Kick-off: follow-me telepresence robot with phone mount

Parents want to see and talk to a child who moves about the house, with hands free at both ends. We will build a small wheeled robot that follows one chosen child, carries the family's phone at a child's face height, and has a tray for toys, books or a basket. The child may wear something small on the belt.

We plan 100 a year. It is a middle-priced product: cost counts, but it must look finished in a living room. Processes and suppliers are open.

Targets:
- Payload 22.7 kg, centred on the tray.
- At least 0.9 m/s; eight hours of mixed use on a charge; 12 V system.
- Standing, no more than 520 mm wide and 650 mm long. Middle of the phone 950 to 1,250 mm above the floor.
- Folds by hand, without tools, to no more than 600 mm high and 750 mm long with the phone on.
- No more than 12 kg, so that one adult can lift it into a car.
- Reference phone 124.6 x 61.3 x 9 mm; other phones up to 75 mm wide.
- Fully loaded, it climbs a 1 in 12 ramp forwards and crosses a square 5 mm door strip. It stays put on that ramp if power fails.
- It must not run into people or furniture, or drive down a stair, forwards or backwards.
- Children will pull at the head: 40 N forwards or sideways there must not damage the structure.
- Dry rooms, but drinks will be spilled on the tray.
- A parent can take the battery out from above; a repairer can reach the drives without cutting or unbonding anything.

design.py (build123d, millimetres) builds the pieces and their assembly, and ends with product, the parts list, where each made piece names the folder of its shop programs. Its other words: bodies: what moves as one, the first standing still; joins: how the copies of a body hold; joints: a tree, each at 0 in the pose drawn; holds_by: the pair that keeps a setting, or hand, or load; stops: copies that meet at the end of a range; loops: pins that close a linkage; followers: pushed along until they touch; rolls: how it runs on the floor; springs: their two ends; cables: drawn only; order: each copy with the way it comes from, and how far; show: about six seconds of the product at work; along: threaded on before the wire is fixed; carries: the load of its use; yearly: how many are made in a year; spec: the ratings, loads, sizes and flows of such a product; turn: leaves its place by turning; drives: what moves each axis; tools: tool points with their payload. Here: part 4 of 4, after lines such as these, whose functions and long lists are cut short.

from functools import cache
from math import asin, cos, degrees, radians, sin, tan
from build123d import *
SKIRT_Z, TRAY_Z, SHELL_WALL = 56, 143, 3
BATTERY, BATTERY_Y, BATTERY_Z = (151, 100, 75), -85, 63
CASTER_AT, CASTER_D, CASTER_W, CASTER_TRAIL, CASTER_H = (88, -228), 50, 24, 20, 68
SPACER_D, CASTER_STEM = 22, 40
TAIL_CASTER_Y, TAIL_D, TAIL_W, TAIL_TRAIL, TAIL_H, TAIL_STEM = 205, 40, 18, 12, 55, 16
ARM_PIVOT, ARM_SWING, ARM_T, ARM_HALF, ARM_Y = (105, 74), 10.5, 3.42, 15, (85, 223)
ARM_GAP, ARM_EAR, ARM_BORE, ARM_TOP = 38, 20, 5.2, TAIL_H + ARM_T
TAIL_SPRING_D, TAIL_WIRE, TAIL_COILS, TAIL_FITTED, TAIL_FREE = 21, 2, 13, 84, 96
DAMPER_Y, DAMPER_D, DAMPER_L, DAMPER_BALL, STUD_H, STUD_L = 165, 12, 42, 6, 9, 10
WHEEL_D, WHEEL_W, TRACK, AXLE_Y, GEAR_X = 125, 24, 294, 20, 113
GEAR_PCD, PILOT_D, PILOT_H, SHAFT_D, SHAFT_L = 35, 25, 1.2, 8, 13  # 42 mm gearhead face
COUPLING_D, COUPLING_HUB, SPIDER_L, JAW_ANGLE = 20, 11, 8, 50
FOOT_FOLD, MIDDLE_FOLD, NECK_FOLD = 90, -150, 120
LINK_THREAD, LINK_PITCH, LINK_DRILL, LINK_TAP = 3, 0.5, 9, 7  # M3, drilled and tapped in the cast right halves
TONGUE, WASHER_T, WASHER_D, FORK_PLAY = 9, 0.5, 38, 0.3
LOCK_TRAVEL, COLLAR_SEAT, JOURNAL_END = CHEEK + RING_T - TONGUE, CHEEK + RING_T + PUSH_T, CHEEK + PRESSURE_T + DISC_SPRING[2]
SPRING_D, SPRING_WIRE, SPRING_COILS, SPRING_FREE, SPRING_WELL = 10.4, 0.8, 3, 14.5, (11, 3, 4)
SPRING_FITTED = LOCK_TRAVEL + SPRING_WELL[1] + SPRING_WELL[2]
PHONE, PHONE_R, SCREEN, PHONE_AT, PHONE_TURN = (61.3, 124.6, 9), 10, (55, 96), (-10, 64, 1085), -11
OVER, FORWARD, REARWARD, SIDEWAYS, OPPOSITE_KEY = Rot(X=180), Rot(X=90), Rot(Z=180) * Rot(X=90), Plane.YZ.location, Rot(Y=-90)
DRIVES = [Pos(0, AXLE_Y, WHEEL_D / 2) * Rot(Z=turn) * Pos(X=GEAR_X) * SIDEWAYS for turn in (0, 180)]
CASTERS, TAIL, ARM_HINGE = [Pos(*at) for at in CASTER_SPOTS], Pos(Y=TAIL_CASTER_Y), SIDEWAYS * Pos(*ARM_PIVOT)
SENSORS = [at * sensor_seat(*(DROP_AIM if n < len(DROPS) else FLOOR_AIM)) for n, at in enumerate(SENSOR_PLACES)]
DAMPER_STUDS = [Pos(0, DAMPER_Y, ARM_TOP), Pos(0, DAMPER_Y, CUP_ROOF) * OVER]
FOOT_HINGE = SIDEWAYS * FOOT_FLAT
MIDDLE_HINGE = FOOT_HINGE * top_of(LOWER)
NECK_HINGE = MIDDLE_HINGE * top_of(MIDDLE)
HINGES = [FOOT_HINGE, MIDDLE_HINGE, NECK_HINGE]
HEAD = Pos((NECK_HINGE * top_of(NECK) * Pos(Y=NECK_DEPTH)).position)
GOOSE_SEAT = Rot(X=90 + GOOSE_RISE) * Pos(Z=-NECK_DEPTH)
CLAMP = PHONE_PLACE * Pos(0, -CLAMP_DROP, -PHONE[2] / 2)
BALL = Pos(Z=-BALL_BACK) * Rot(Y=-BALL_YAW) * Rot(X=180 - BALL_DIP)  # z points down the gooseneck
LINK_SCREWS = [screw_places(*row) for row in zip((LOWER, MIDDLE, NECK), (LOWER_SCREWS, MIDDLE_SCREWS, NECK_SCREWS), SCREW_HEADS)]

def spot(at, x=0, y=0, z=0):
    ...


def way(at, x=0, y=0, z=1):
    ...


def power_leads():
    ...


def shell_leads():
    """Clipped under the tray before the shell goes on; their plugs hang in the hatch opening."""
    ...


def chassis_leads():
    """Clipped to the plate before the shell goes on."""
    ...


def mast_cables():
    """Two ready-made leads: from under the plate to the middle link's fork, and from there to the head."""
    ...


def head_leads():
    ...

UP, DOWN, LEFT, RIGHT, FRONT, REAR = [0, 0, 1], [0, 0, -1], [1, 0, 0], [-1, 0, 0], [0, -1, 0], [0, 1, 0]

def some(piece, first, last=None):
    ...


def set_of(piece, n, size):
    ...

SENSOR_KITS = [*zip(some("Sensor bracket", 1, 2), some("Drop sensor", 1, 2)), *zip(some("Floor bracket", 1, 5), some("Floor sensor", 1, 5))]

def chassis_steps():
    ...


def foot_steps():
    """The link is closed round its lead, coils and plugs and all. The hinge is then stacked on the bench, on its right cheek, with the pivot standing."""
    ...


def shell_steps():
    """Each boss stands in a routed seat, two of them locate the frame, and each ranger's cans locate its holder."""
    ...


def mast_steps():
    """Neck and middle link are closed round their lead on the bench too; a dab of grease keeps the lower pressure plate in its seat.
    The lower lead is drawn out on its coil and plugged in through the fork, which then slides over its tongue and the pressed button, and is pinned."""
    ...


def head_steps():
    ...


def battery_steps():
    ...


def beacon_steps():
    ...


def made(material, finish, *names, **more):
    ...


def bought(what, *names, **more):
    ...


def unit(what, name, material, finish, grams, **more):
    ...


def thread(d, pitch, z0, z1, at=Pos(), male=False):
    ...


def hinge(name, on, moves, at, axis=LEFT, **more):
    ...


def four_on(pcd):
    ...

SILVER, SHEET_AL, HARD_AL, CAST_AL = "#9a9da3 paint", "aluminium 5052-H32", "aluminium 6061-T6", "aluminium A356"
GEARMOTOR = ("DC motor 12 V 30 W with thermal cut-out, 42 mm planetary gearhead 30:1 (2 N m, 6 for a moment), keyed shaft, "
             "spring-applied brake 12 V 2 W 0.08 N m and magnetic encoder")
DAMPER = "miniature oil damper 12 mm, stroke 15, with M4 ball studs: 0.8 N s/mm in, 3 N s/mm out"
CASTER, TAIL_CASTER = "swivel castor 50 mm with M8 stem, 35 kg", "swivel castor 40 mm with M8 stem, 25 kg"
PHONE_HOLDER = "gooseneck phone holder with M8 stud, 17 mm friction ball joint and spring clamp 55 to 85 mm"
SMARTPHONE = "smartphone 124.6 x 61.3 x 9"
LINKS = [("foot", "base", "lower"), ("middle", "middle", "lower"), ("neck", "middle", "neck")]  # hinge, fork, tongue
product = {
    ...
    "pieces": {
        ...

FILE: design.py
        **made(CAST_AL, SILVER, "Lower link right", threads=[thread(LINK_THREAD, LINK_PITCH, 0, -LINK_TAP, at) for at in LINK_SCREWS[0]]),
        **made(CAST_AL, SILVER, "Middle link left"),
        **made(CAST_AL, SILVER, "Middle link right", threads=[thread(LINK_THREAD, LINK_PITCH, 0, -LINK_TAP, at) for at in LINK_SCREWS[1]]),
        **made(CAST_AL, "#6f7278 paint", "Foot cheek left", "Foot cheek right"),
        **made("PA12", SILVER, "Neck link left", "Neck link right", "Middle cap", "Head front", "Head rear", "Ear"),
        **made("PA12", "#b8242c paint", "Head cap"),
        **made("PA12", "dark grey paint", "Neck cap"),
        **made("PA12", "black plastic", "Ranger holder", "Foot release", "Wheel", "Push ring", "Tail block", "Spring cup", "Beacon case", "Beacon lid", "Beacon dock"),
        **made("resin", "clear green", "Large lens", "Small lens"),
        **made("acrylic", "#5cffb0 plastic", "Eye dome"),
        **made("FR4", "green plastic", "Main board", "Driver board", "Receiver board", "Eye board", "Beacon board"),
        **unit(GEARMOTOR, "Gearmotor", "steel", "zinc steel", 530, threads=[thread(4, 0.7, 0, -10, at) for at in four_on(GEAR_PCD)]),
        **unit(GEARMOTOR, "Gearmotor shaft", "steel", "steel", 11),
        **unit("jaw coupling hub 20 mm, bore 8 with 2 mm keyway", "Coupling hub", "aluminium", "aluminium", 8,
               threads=[thread(4, 0.7, COUPLING_D / 2, SHAFT_D / 2, Pos(Z=-COUPLING_HUB / 2) * OPPOSITE_KEY)]),
        **unit("spider for a 20 mm jaw coupling, 98 Shore A, 5 N m", "Coupling spider", "TPU", "red plastic", 2),
        **unit("parallel key DIN 6885 A 2 x 2 x 10", "Key", "steel", "steel", 0.3),
        **unit("solid rubber tyre 125 x 24 for a 105 mm rim", "Tyre", "rubber", "black rubber", 95),
        **unit(CASTER, "Caster stem", "steel", "zinc steel", 45, threads=[thread(8, 1.25, CASTER_H + CASTER_STEM, CASTER_H, male=True)]),
        **unit(CASTER, "Caster fork", "steel", "zinc steel", 65),
        **unit(CASTER, "Caster wheel", "PA6", "black plastic", 40),
        **unit(TAIL_CASTER, "Tail caster stem", "steel", "zinc steel", 28, threads=[thread(8, 1.25, TAIL_H + TAIL_STEM, TAIL_H, male=True)]),
        **unit(TAIL_CASTER, "Tail caster fork", "steel", "zinc steel", 42),
        **unit(TAIL_CASTER, "Tail caster wheel", "PA6", "black plastic", 21),
        **unit(DAMPER, "Damper stud", "steel", "zinc steel", 3, threads=[thread(4, 0.7, -STUD_L, 0, male=True)]),
        **unit(DAMPER, "Damper rod", "steel", "chrome", 5),
        **unit(DAMPER, "Damper body", "aluminium", "black paint", 12),
        **unit("LiFePO4 battery 12.8 V 18 Ah, 151 x 100 x 75, with 25 A protection board (BMS) and thermistor", "Battery", "ABS", "dark grey plastic", 2000),
        **unit("ultrasonic ranging sensor module 40 kHz 3.3 V, 45 x 20", "Ranger", "FR4", "#20242c plastic", 9),
        **unit("time-of-flight distance sensor module 5 V, I2C, 0.2 to 8 m, 100 readings a second", "Drop sensor", "ABS", "black plastic", 5),
        **unit("time-of-flight distance sensor module 5 V, I2C, 10 to 600 mm, 100 readings a second", "Floor sensor", "ABS", "black plastic", 5),
        **unit("ultrasonic transmitter 40 kHz, 16 mm, with solder pins", "Beacon emitter", "aluminium", "#4a4a50 paint", 2),
        **unit("six-way in-line connector 3 mm pitch, socket with its keyed and latched plug", "Mast plug", "PA6", "black plastic", 3),
        **unit("ultrasonic receiver 40 kHz, 16 mm", "Ear transducer", "aluminium", "#4a4a50 paint", 2),
        **unit("speaker 36 mm 8 ohm 2 W", "Speaker", "steel", "black plastic", 14),
        **unit("miniature toggle switch on-off 12 V 6 A, M6 bush", "Toggle switch", "brass", "chrome", 8, threads=[thread(6, 0.75, 7.5, 0, male=True)]),
        **unit("helical wire antenna 433 MHz on a through-hole ferrule", "Antenna", "copper", "copper", 1),
        **unit("XT30 connector 30 A, board socket with its keyed cable plug", "Battery plug", "PA6", "yellow plastic", 2),
        **unit("self-adhesive cable clip, 12 x 10 inside", "Cable clip", "PA6", "black plastic", 0.8),
        **unit("self-adhesive heat-conducting silicone pad 40 x 40 x 1.5, insulating, 3 W/(m K)", "Heat pad", "rubber", "black rubber", 5),
        **unit("large washer ISO 7093 M6", "Pivot washer", "steel", "zinc steel", 2.8),
        **unit("disc spring washers 23 x 8.2 x 0.9, three nested pairs in series, free height 7.5: 1,780 N as fitted", "Foot disc spring", "spring steel", "blackened steel", 15),
        **unit("disc spring washers 23 x 8.2 x 1, five in series, free height 8.5: 1,190 N as fitted", "Disc spring", "spring steel", "blackened steel", 14),
        **unit("disc spring washers 23 x 8.2 x 0.9, five in series, free height 8: 770 N as fitted", "Neck disc spring", "spring steel", "blackened steel", 13),
        **unit("rubber grommet for a 10 mm hole", "Small grommet", "rubber", "black rubber", 0.6),
        **unit("rubber grommet for a 22 mm hole", "Large grommet", "rubber", "black rubber", 1.5),
        **unit("internal circlip DIN 472 22 x 1", "Circlip", "spring steel", "blackened steel", 1, flexible=True),
        **unit(PHONE_HOLDER, "Gooseneck stud", "steel", "black paint", 22, threads=[thread(8, 1.25, 16, 0, male=True)]),
        **unit(PHONE_HOLDER, "Gooseneck", "rubber", "black rubber", 55),  # a steel coil in a rubber sleeve
        **unit(PHONE_HOLDER, "Ball end", "PA6", "black plastic", 10),
        **unit(PHONE_HOLDER, "Ball nut", "ABS", "black plastic", 3),
        **unit(PHONE_HOLDER, "Phone clamp", "ABS", "black plastic", 28),
        **unit(PHONE_HOLDER, "Clamp jaw", "ABS", "black plastic", 14),
        **unit(SMARTPHONE, "Phone", "PC", "white plastic", 94, prop=True),
        **unit(SMARTPHONE, "Phone screen", "glass", "#0c0e1a plastic", 13, prop=True),
        **bought("JACK 5.5x2.1", "Charging socket"),
        **bought("BEARING 608", "Bearing outer ring", "Bearing inner ring"),
        **bought("INSERT M4x8", "Insert"),
        **bought("STANDOFF M3x14", "Standoff"),
        **bought("CLINCH M3", "Sensor nut"), **bought("CLINCH M4", "Cradle nut"), **bought("CLINCH M5", "Bracket nut"), **bought("CLINCH M6", "Rail nut", "Mast nut"),
        # the pivots' nuts, and machine and set screws without a locknut, take thread lock
        **bought("ISO4762 M4x10", "Shell screw", "Post screw"), **bought("ISO4762 M4x12", "Neck screw"), **bought("ISO4762 M4x16", "Gearhead screw"),
        **bought("ISO4762 M5x55", "Cheek bolt", "Tail bolt"), **bought("ISO4762 M6x12", "Rail bolt"), **bought("ISO4762 M6x16", "Mast bolt"),
        **bought("ISO7380 M4x8", "Cradle screw"), **bought("ISO7380 M4x12", "Hatch screw", finish="stainless steel"), **bought("ISO7380 M5x10", "Bracket screw", "Sleeve screw"),
        **bought("ISO7380 M5x12", "Beam screw"), **bought("ISO7045 M3x6", "Board screw", "Sensor screw"), **bought("ISO7045 M3x12", "Mast screw"),
        **bought("ISO7380 M4x12", "Wheel screw"), **bought("ISO4026 M4x6", "Coupling screw"), **bought("TAPPING 2.9x13", "Beacon screw"),
        **bought("TAPPING 2.2x6.5", "Ranger screw"), **bought("TAPPING 2.9x9.5", "Head board screw", "Cup screw", "Dock screw"), **bought("TAPPING 3.5x16", "Link screw", "Head screw", "Block screw"),
        **bought("ISO10511 M4", "Damper nut"), **bought("ISO7040 M5", "Cheek nut", "Tail nut"), **bought("ISO7040 M6", "Axle nut"), **bought("ISO7040 M8", "Caster nut", "Gooseneck nut"),
        **bought("ISO4035 M6", "Pivot nut"), **bought("ISO4035 M6x0.75", "Switch nut"), **bought("ISO4035 M8x1", "Socket nut"),
        **bought("ISO7089 M4", "Wheel washer"), **bought("ISO7089 M5", "Sleeve washer"), **bought("ISO7089 M6", "Axle washer"), **bought("ISO7089 M8", "Caster washer"),
    },
    "bodies": {
        "base": ["Chassis plate-1"],
        **{f"{side} wheel": [f"{piece}-{n}" for piece in ("Axle", "Gearmotor shaft", "Coupling spider", "Wheel hub", "Axle washer", "Axle nut", "Wheel", "Tyre")]
           + [copy for piece in ("Bearing inner ring", "Axle spacer", "Key", "Coupling hub", "Coupling screw") for copy in set_of(piece, n, 2)]
           + set_of("Wheel screw", n, 4) + set_of("Wheel washer", n, 4) for n, side in ((1, "left"), (2, "right"))},
        **{f"fork {n}": [f"Caster fork-{n}"] for n in (1, 2)},
        **{f"caster wheel {n}": [f"Caster wheel-{n}"] for n in (1, 2)},
        "tail": ["Tail arm-1", "Tail spring-1", "Tail sleeve-1", "Tail bolt-1", "Tail nut-1", "Tail caster stem-1", "Caster washer-3", "Caster nut-3", "Damper stud-1", "Damper nut-1"],
        "damper": ["Damper body-1"],
        "damper rod": ["Damper rod-1"],
        "tail fork": ["Tail caster fork-1"],
        "tail wheel": ["Tail caster wheel-1"],
        "lower": ["Lower link left-1", "Lower link right-1", "Foot sleeve-1", "Lock ring-1", "Lock ring-3", *some("Pivot bush", 1, 2), *some("Sleeve washer", 1, 2),
                  *some("Sleeve screw", 1, 2), *some("Mast screw", 1, 2), *some("Lock spring", 1, 2), *some("Hinge washer", 1, 4)],
        "middle": ["Middle link left-1", "Middle link right-1", "Lock ring-4", "Lock ring-6", "Mast plug-2", "Disc spring-1", "Neck disc spring-1",
                   *some("Mast screw", 3, 4), *some("Pivot", 2, 3), *some("Pivot washer", 2, 3), *some("Pressure plate", 2, 3), *some("Pivot nut", 2, 3)],
        "neck": ["Neck link left-1", "Neck link right-1", "Lock ring-5", "Pivot bush-3", "Lock spring-3", *some("Link screw", 1, 2), *some("Hinge washer", 5, 6), *some("Insert", 9, 12),
                 "Neck sleeve-1", *some("Sleeve washer", 3, 4), *some("Sleeve screw", 3, 4),
                 "Head rear-1", "Head front-1", "Head cap-1", "Head bracket-1", "Large lens-1", "Small lens-1", "Receiver board-1", "Speaker-1",
                 "Gooseneck stud-1", "Gooseneck nut-1", *some("Neck screw", 1, 4), *some("Head screw", 1, 4), *some("Head board screw", 1, 8),
                 *[f"{piece}-{n}" for piece in ("Ear", "Ear ring", "Ear transducer", "Eye dome", "Eye board") for n in (1, 2)]],
        "foot button": ["Push ring-1", "Foot release-1"],
        "middle button": ["Push ring-2", "Middle cap-1"],
        "neck button": ["Push ring-3", "Neck cap-1"],
        **{f"{name} lock": [f"Lock button-{n}"] for n, (name, fork, tongue) in enumerate(LINKS, 1)},
        "gooseneck": ["Gooseneck-1", "Ball end-1"],
        "clamp": ["Phone clamp-1", "Ball nut-1", "Phone-1", "Phone screen-1"],
        "jaw": ["Clamp jaw-1"],
    },

    "joins": [
        *[[copy, "Chassis plate-1", "press"] for copy in some("Standoff", 1, 8) + some("Rail nut", 1, 8) + some("Bracket nut", 1, 8) + some("Sensor nut", 1, 14)],
        *[[copy, bracket, "press"] for n, (bracket, sensor) in enumerate(SENSOR_KITS, len(SENSORS) + 1) for copy in set_of("Sensor nut", n, 2)],
        *[[f"Mast nut-{n}", f"Mast bracket {side}-1", "press"] for n, side in enumerate(("left", "right") * 2, 1)],
        *[[copy, "Battery cradle-1", "press"] for copy in some("Cradle nut", 1, 6)],
        *[[copy, f"Axle-{n}", "press"] for n in (1, 2) for copy in set_of("Bearing inner ring", n, 2)],
        *[[f"Insert-{n}", f"Shell boss-{n}", "press"] for n in range(1, 9)],
        *[[f"Insert-{n}", f"Neck link {side}-1", "press"] for n, side in zip(range(9, 13), ("left", "right") * 2)],
        *[[copy, "Base shell-1", "glue"] for copy in some("Shell boss", 1, 8) + some("Ranger holder", 1, 6) + ["Tray frame-1", "Rest pad-1"]],
        ["Hatch tab-1", "Hatch-1", "glue"], ["Battery cushion-1", "Battery cradle-1", "glue"],
        ["Heat block-1", "Chassis plate-1", "glue"], ["Heat pad-1", "Heat block-1", "glue"],  # the block with heat-conducting epoxy
        ["Antenna-1", "Main board-1", "solder"], ["Battery plug-1", "Driver board-1", "solder"], ["Beacon emitter-1", "Beacon board-1", "solder"],
        ["Beacon lid-1", "Beacon dock-1", "snap"], ["Mast plug-1", "Chassis plate-1", "glue"], ["Mast plug-2", "Middle link right-1", "glue"],
        *[[f"{link} link left-1", f"{link} link right-1", "glue"] for link in ("Lower", "Middle", "Neck")],
        *[[copy, seat, "glue"] for first, last, seat in ((1, 8, "Chassis plate-1"), (9, 12, "Tray frame-1"), (13, 18, "Base shell-1")) for copy in some("Cable clip", first, last)],
        *[[f"Tyre-{n}", f"Wheel-{n}", "glue"] for n in (1, 2)],
        # bushes and rings cure with the hinge locked at its upright stop, which takes up the scatter of the cast seats
        *[[f"Pivot bush-{n}", f"{seat} link left-1", "glue"] for n, seat in enumerate(("Lower", "Lower", "Neck"), 1)],
        *[[f"Lock ring-{n}", f"{seat} right-1", "glue"] for n, seat in enumerate(("Lower link", "Foot cheek", "Lower link", "Middle link", "Neck link", "Middle link"), 1)],
        *[[f"Hinge washer-{2 * n - k}", f"{seat} link {side}-1", "glue"] for n, seat in enumerate(("Lower", "Lower", "Neck"), 1) for k, side in ((1, "left"), (0, "right"))],
        *[[f"{cap}-1", f"Push ring-{n}", "glue"] for n, cap in enumerate(("Foot release", "Middle cap", "Neck cap"), 1)],
        *[[copy, "Head front-1", "glue"] for copy in ("Large lens-1", "Small lens-1", "Eye dome-1", "Eye dome-2")],
        *[[f"Ear ring-{n}", f"{other}-{n}", "glue"] for other in ("Ear", "Ear transducer") for n in (1, 2)],
        ["Speaker-1", "Head rear-1", "glue"], ["Phone-1", "Phone clamp-1", "clamp"],
    ],
    "joints": [
        *[hinge(f"{side} wheel", "base", f"{side} wheel", spot(at, z=TRACK / 2 - GEAR_X)) for side, at in zip(("left", "right"), DRIVES)],
        *[hinge(f"swivel {n}", "base", f"fork {n}", spot(at, z=CASTER_H - 9), UP) for n, at in enumerate(CASTERS, 1)],
        *[hinge(f"caster wheel {n}", f"fork {n}", f"caster wheel {n}", spot(at, 0, -CASTER_TRAIL, CASTER_D / 2)) for n, at in enumerate(CASTERS, 1)],
        hinge("tail", "base", "tail", ARM_HINGE.position, range=[0, ARM_SWING]),
        hinge("damper swing", "base", "damper", spot(DAMPER_STUDS[1], z=STUD_H), range=[-2, 2]),
        {"name": "damper", "type": "slide", "on": "damper", "moves": "damper rod", "at": spot(DAMPER_STUDS[1], z=STUD_H + DAMPER_L), "axis": UP, "range": [0, 11.1]},
        hinge("tail swivel", "tail", "tail fork", spot(TAIL, z=TAIL_H - 9), UP),
        hinge("tail wheel", "tail fork", "tail wheel", spot(TAIL, 0, -TAIL_TRAIL, TAIL_D / 2)),
        # folded by hand; each hinge locks every 30 degrees, and so at both stops
        hinge("foot", "base", "lower", FOOT_HINGE.position, range=[0, FOOT_FOLD], after={"foot button": LOCK_TRAVEL}, holds_by=["Lock button-1", "Lock ring-2"]),
        hinge("middle", "lower", "middle", MIDDLE_HINGE.position, range=[MIDDLE_FOLD, 0], after={"middle button": LOCK_TRAVEL, "foot": FOOT_FOLD}, holds_by=["Lock button-2", "Lock ring-4"]),
        hinge("neck", "middle", "neck", NECK_HINGE.position, range=[0, NECK_FOLD], after={"neck button": LOCK_TRAVEL}, holds_by=["Lock button-3", "Lock ring-6"]),
        *[{"name": f"{name} {slider}", "type": "slide", "on": guide, "moves": f"{name} {slider}", "at": spot(at, z=z), "axis": LEFT, "range": [0, LOCK_TRAVEL]}
          for (name, fork, tongue), at in zip(LINKS, HINGES) for slider, guide, z in (("button", fork, -COLLAR_SEAT), ("lock", tongue, -TONGUE))],
        # the gooseneck bends any way along its length and stays by its own friction; one hinge at its root
        hinge("gooseneck", "neck", "gooseneck", spot(HEAD * GOOSE_SEAT, z=-30), range=[-70, 20], flexes="Gooseneck-1"),
        {"name": "phone", "type": "ball", "on": "gooseneck", "moves": "clamp", "at": spot(CLAMP * BALL), "axis": -way(CLAMP * BALL),
         "range": {"tilt": [-20, 20], "lean": [-20, 20], "turn": [-90, 90]}, "holds_by": ["Ball nut-1", "Ball end-1"]},
        # a spring inside the clamp draws the jaw onto the phone, and to 55 without it
        {"name": "jaw", "type": "slide", "on": "clamp", "moves": "jaw", "at": spot(CLAMP, z=-6), "axis": way(CLAMP, 1, 0, 0), "range": [0, 85 - PHONE[0]],
         "holds_by": ["Clamp jaw-1", "Phone clamp-1"]},
    ],
    "stops": [{"joint": joint, "at": end, "between": [f"{a} right-1", f"{b} right-1"]}
              for joint, fold, a, b in (("foot", FOOT_FOLD, "Lower link", "Foot cheek"), ("middle", MIDDLE_FOLD, "Middle link", "Lower link"), ("neck", NECK_FOLD, "Neck link", "Middle link"))
              for end in (0, fold)]
    + [{"joint": "tail", "at": end, "between": ["Tail arm-1", stop]} for end, stop in ((0, "Tail block-1"), (ARM_SWING, "Spring cup-1"))],
    "loops": [{"between": ["damper rod", "tail"], "at": spot(DAMPER_STUDS[0], z=STUD_H), "axis": LEFT}],
    "followers": [{"joint": f"{name} lock", "between": [f"Lock button-{n}", f"Push ring-{n}"], "toward": -1} for n, (name, fork, tongue) in enumerate(LINKS, 1)],
    "springs": [{"copy": f"Lock spring-{n}", "from": [f"{name} lock", spot(at, z=SPRING_WELL[2] - SPRING_FITTED)], "to": [tongue, spot(at, z=SPRING_WELL[2])]}
                for n, ((name, fork, tongue), at) in enumerate(zip(LINKS, HINGES), 1)]
    + [{"copy": "Tail spring-1", "from": ["tail", spot(TAIL, z=ARM_TOP)], "to": ["base", spot(TAIL, z=ARM_TOP + TAIL_FITTED)]}],
    # 30 W at 4,900 rpm through 30:1 at 72% gives 1.2 N m and 163 rpm; the motor stalls at 13 A, and the controller,
    # which reads the winding's current both ways, limits it to 9.5 A, or 3.6 N m, in driving and in braking.
    # With full payload each wheel needs 0.3 N m on the level, 0.8 to gain 0.5 m/s2, 1.7 to do so up a 5 degree ramp, and 3.5 at a 6 mm square edge.
    # Without current each brake holds 2.4 N m at its wheel; with full payload a 5 degree ramp asks 0.9, and one of 10 degrees 1.8
    "drives": [{"joint": f"{side} wheel", "by": [f"Gearmotor-{n}", f"Gearmotor shaft-{n}"], "rated": 1.2, "peak": 3.6, "speed": 980} for n, side in ((1, "left"), (2, "right"))],
    "tools": [{"on": "Hatch-1", "at": [0, BATTERY_Y, TRAY_Z], "payload_kg": 22.7}],
    "carries": [{"on": ["Base shell-1", "Hatch-1"], "newtons": 223}],
    # with full payload (20 ms to see, then 2.2 m/s2) it slows from the top speed of 1.07 m/s to 0.5 in 225 mm, of 295 between the drop sensors' spots and the floor sensors';
    # from 0.5 m/s, which is also the most when it backs or turns tighter than 3 m, it stops in 67 of 74
    "rolls": {"along": FRONT, "wheels": [["left wheel", "Tyre-1"], ["right wheel", "Tyre-2"], ["caster wheel 1", "Caster wheel-1"], ["caster wheel 2", "Caster wheel-2"],
                                         ["tail wheel", "Tail caster wheel-1"]]},
    # Rails
    #   12 V drive, 19 A for a moment: battery, driver board J1, 20 A blade fuse F1, both bridges, a 10 A fuse in each motor's lead.
    #                      What the battery doesn't take back in braking, 44 W at most, a chopper burns in 5 ohm from 15.6 V on; a suppressor takes spikes
    #   12 V logic, 1 A:   F1, 2 A fuse F2, main switch (left side), diode, ten-core lead, main board
    #   stop, 0.4 A:       main switch, stop switch (right side), both brakes and the coils of the 16 A relays K20 and K30. Either switch, a blown F1, a flat battery,
    #                      a plugged charger, over 10.6 A in a motor or 90 C at the bridges (both latched on the driver board), or the controller at a standstill takes DRIVE_ON away:
    #                      gates stop both bridges, the relays part each motor from its bridge and short it, and the brakes close
    #   5 V, 1 A:          converter on the main board, for the drop and floor sensors and, by the mast cable, the head
    #   3.3 V, 1 A:        converter on the main board, for controller, beacon radio, rangers and encoders
    #   charge, 14.6 V 2 A: socket, driver board J5 and diode, F1, battery
    #   beacon, 3 V, 1 mA on average: its own CR2032 cell and slide switch; ten times a second a 433 MHz pulse and a 40 kHz burst
    # Loads and sensors
    #   left and right motor, 9.5 A peak: driver board bridges Q20 to Q23 and Q30 to Q33, two wires each from the 23 A plugs J2 and J3 through a large grommet
    #   two brakes, 0.17 A: driver board Q2, two wires each from J6 and J7
    #   two encoders: main board, four-core leads through the large grommets
    #   six rangers, fired in turn, two drop and five floor sensors: main board, a four-core lead each; the tilt sensor is on that board
    #   two ears, two eyes and the speaker: receiver board, two or three wires each; the six-core mast cable joins it to the main board
    "cables": [*power_leads(), *shell_leads(), *chassis_leads(), *mast_cables(), *head_leads()],
    # The mast's leads come with their plugs and are laid in before the links are closed; a rib in each link and the foot cheeks grip them.
    # For service the battery comes out through the hatch, and a drive drops out after its screws and the axle beam.
    # With seven plugs pulled under the hatch and the mast's under the plate, shell and mast lift off together after twelve screws from below.
    "order": [*chassis_steps(), *foot_steps(), *shell_steps(), *mast_steps(), *head_steps(), *battery_steps(), *beacon_steps()],
    "show": [
        {"light": True, "seconds": 0.4},
        {"move": {"swivel 1": 180, "swivel 2": 180, "tail swivel": 180}, "seconds": 0.5},
        {"move": {"roll": 450, "phone.tilt": 12}, "seconds": 1.6},
        {"move": {"foot button": LOCK_TRAVEL, "middle button": LOCK_TRAVEL, "neck button": LOCK_TRAVEL, "phone.tilt": 0}, "seconds": 0.4},
        {"move": {"foot": FOOT_FOLD, "middle": MIDDLE_FOLD, "neck": NECK_FOLD}, "seconds": 1.6},
        {"move": {"foot": 0, "middle": 0, "neck": 0}, "seconds": 1.6},
        {"move": {"foot button": 0, "middle button": 0, "neck button": 0}, "seconds": 0.3},
    ],
    "spec": {"grams": 9400,
             "size": [457, 572, None], "volts": 12, "run_hours": 8,
             "loads": [{"on": "Head rear-1", "newtons": 40, "way": push} for push in (FRONT, LEFT)]},
}
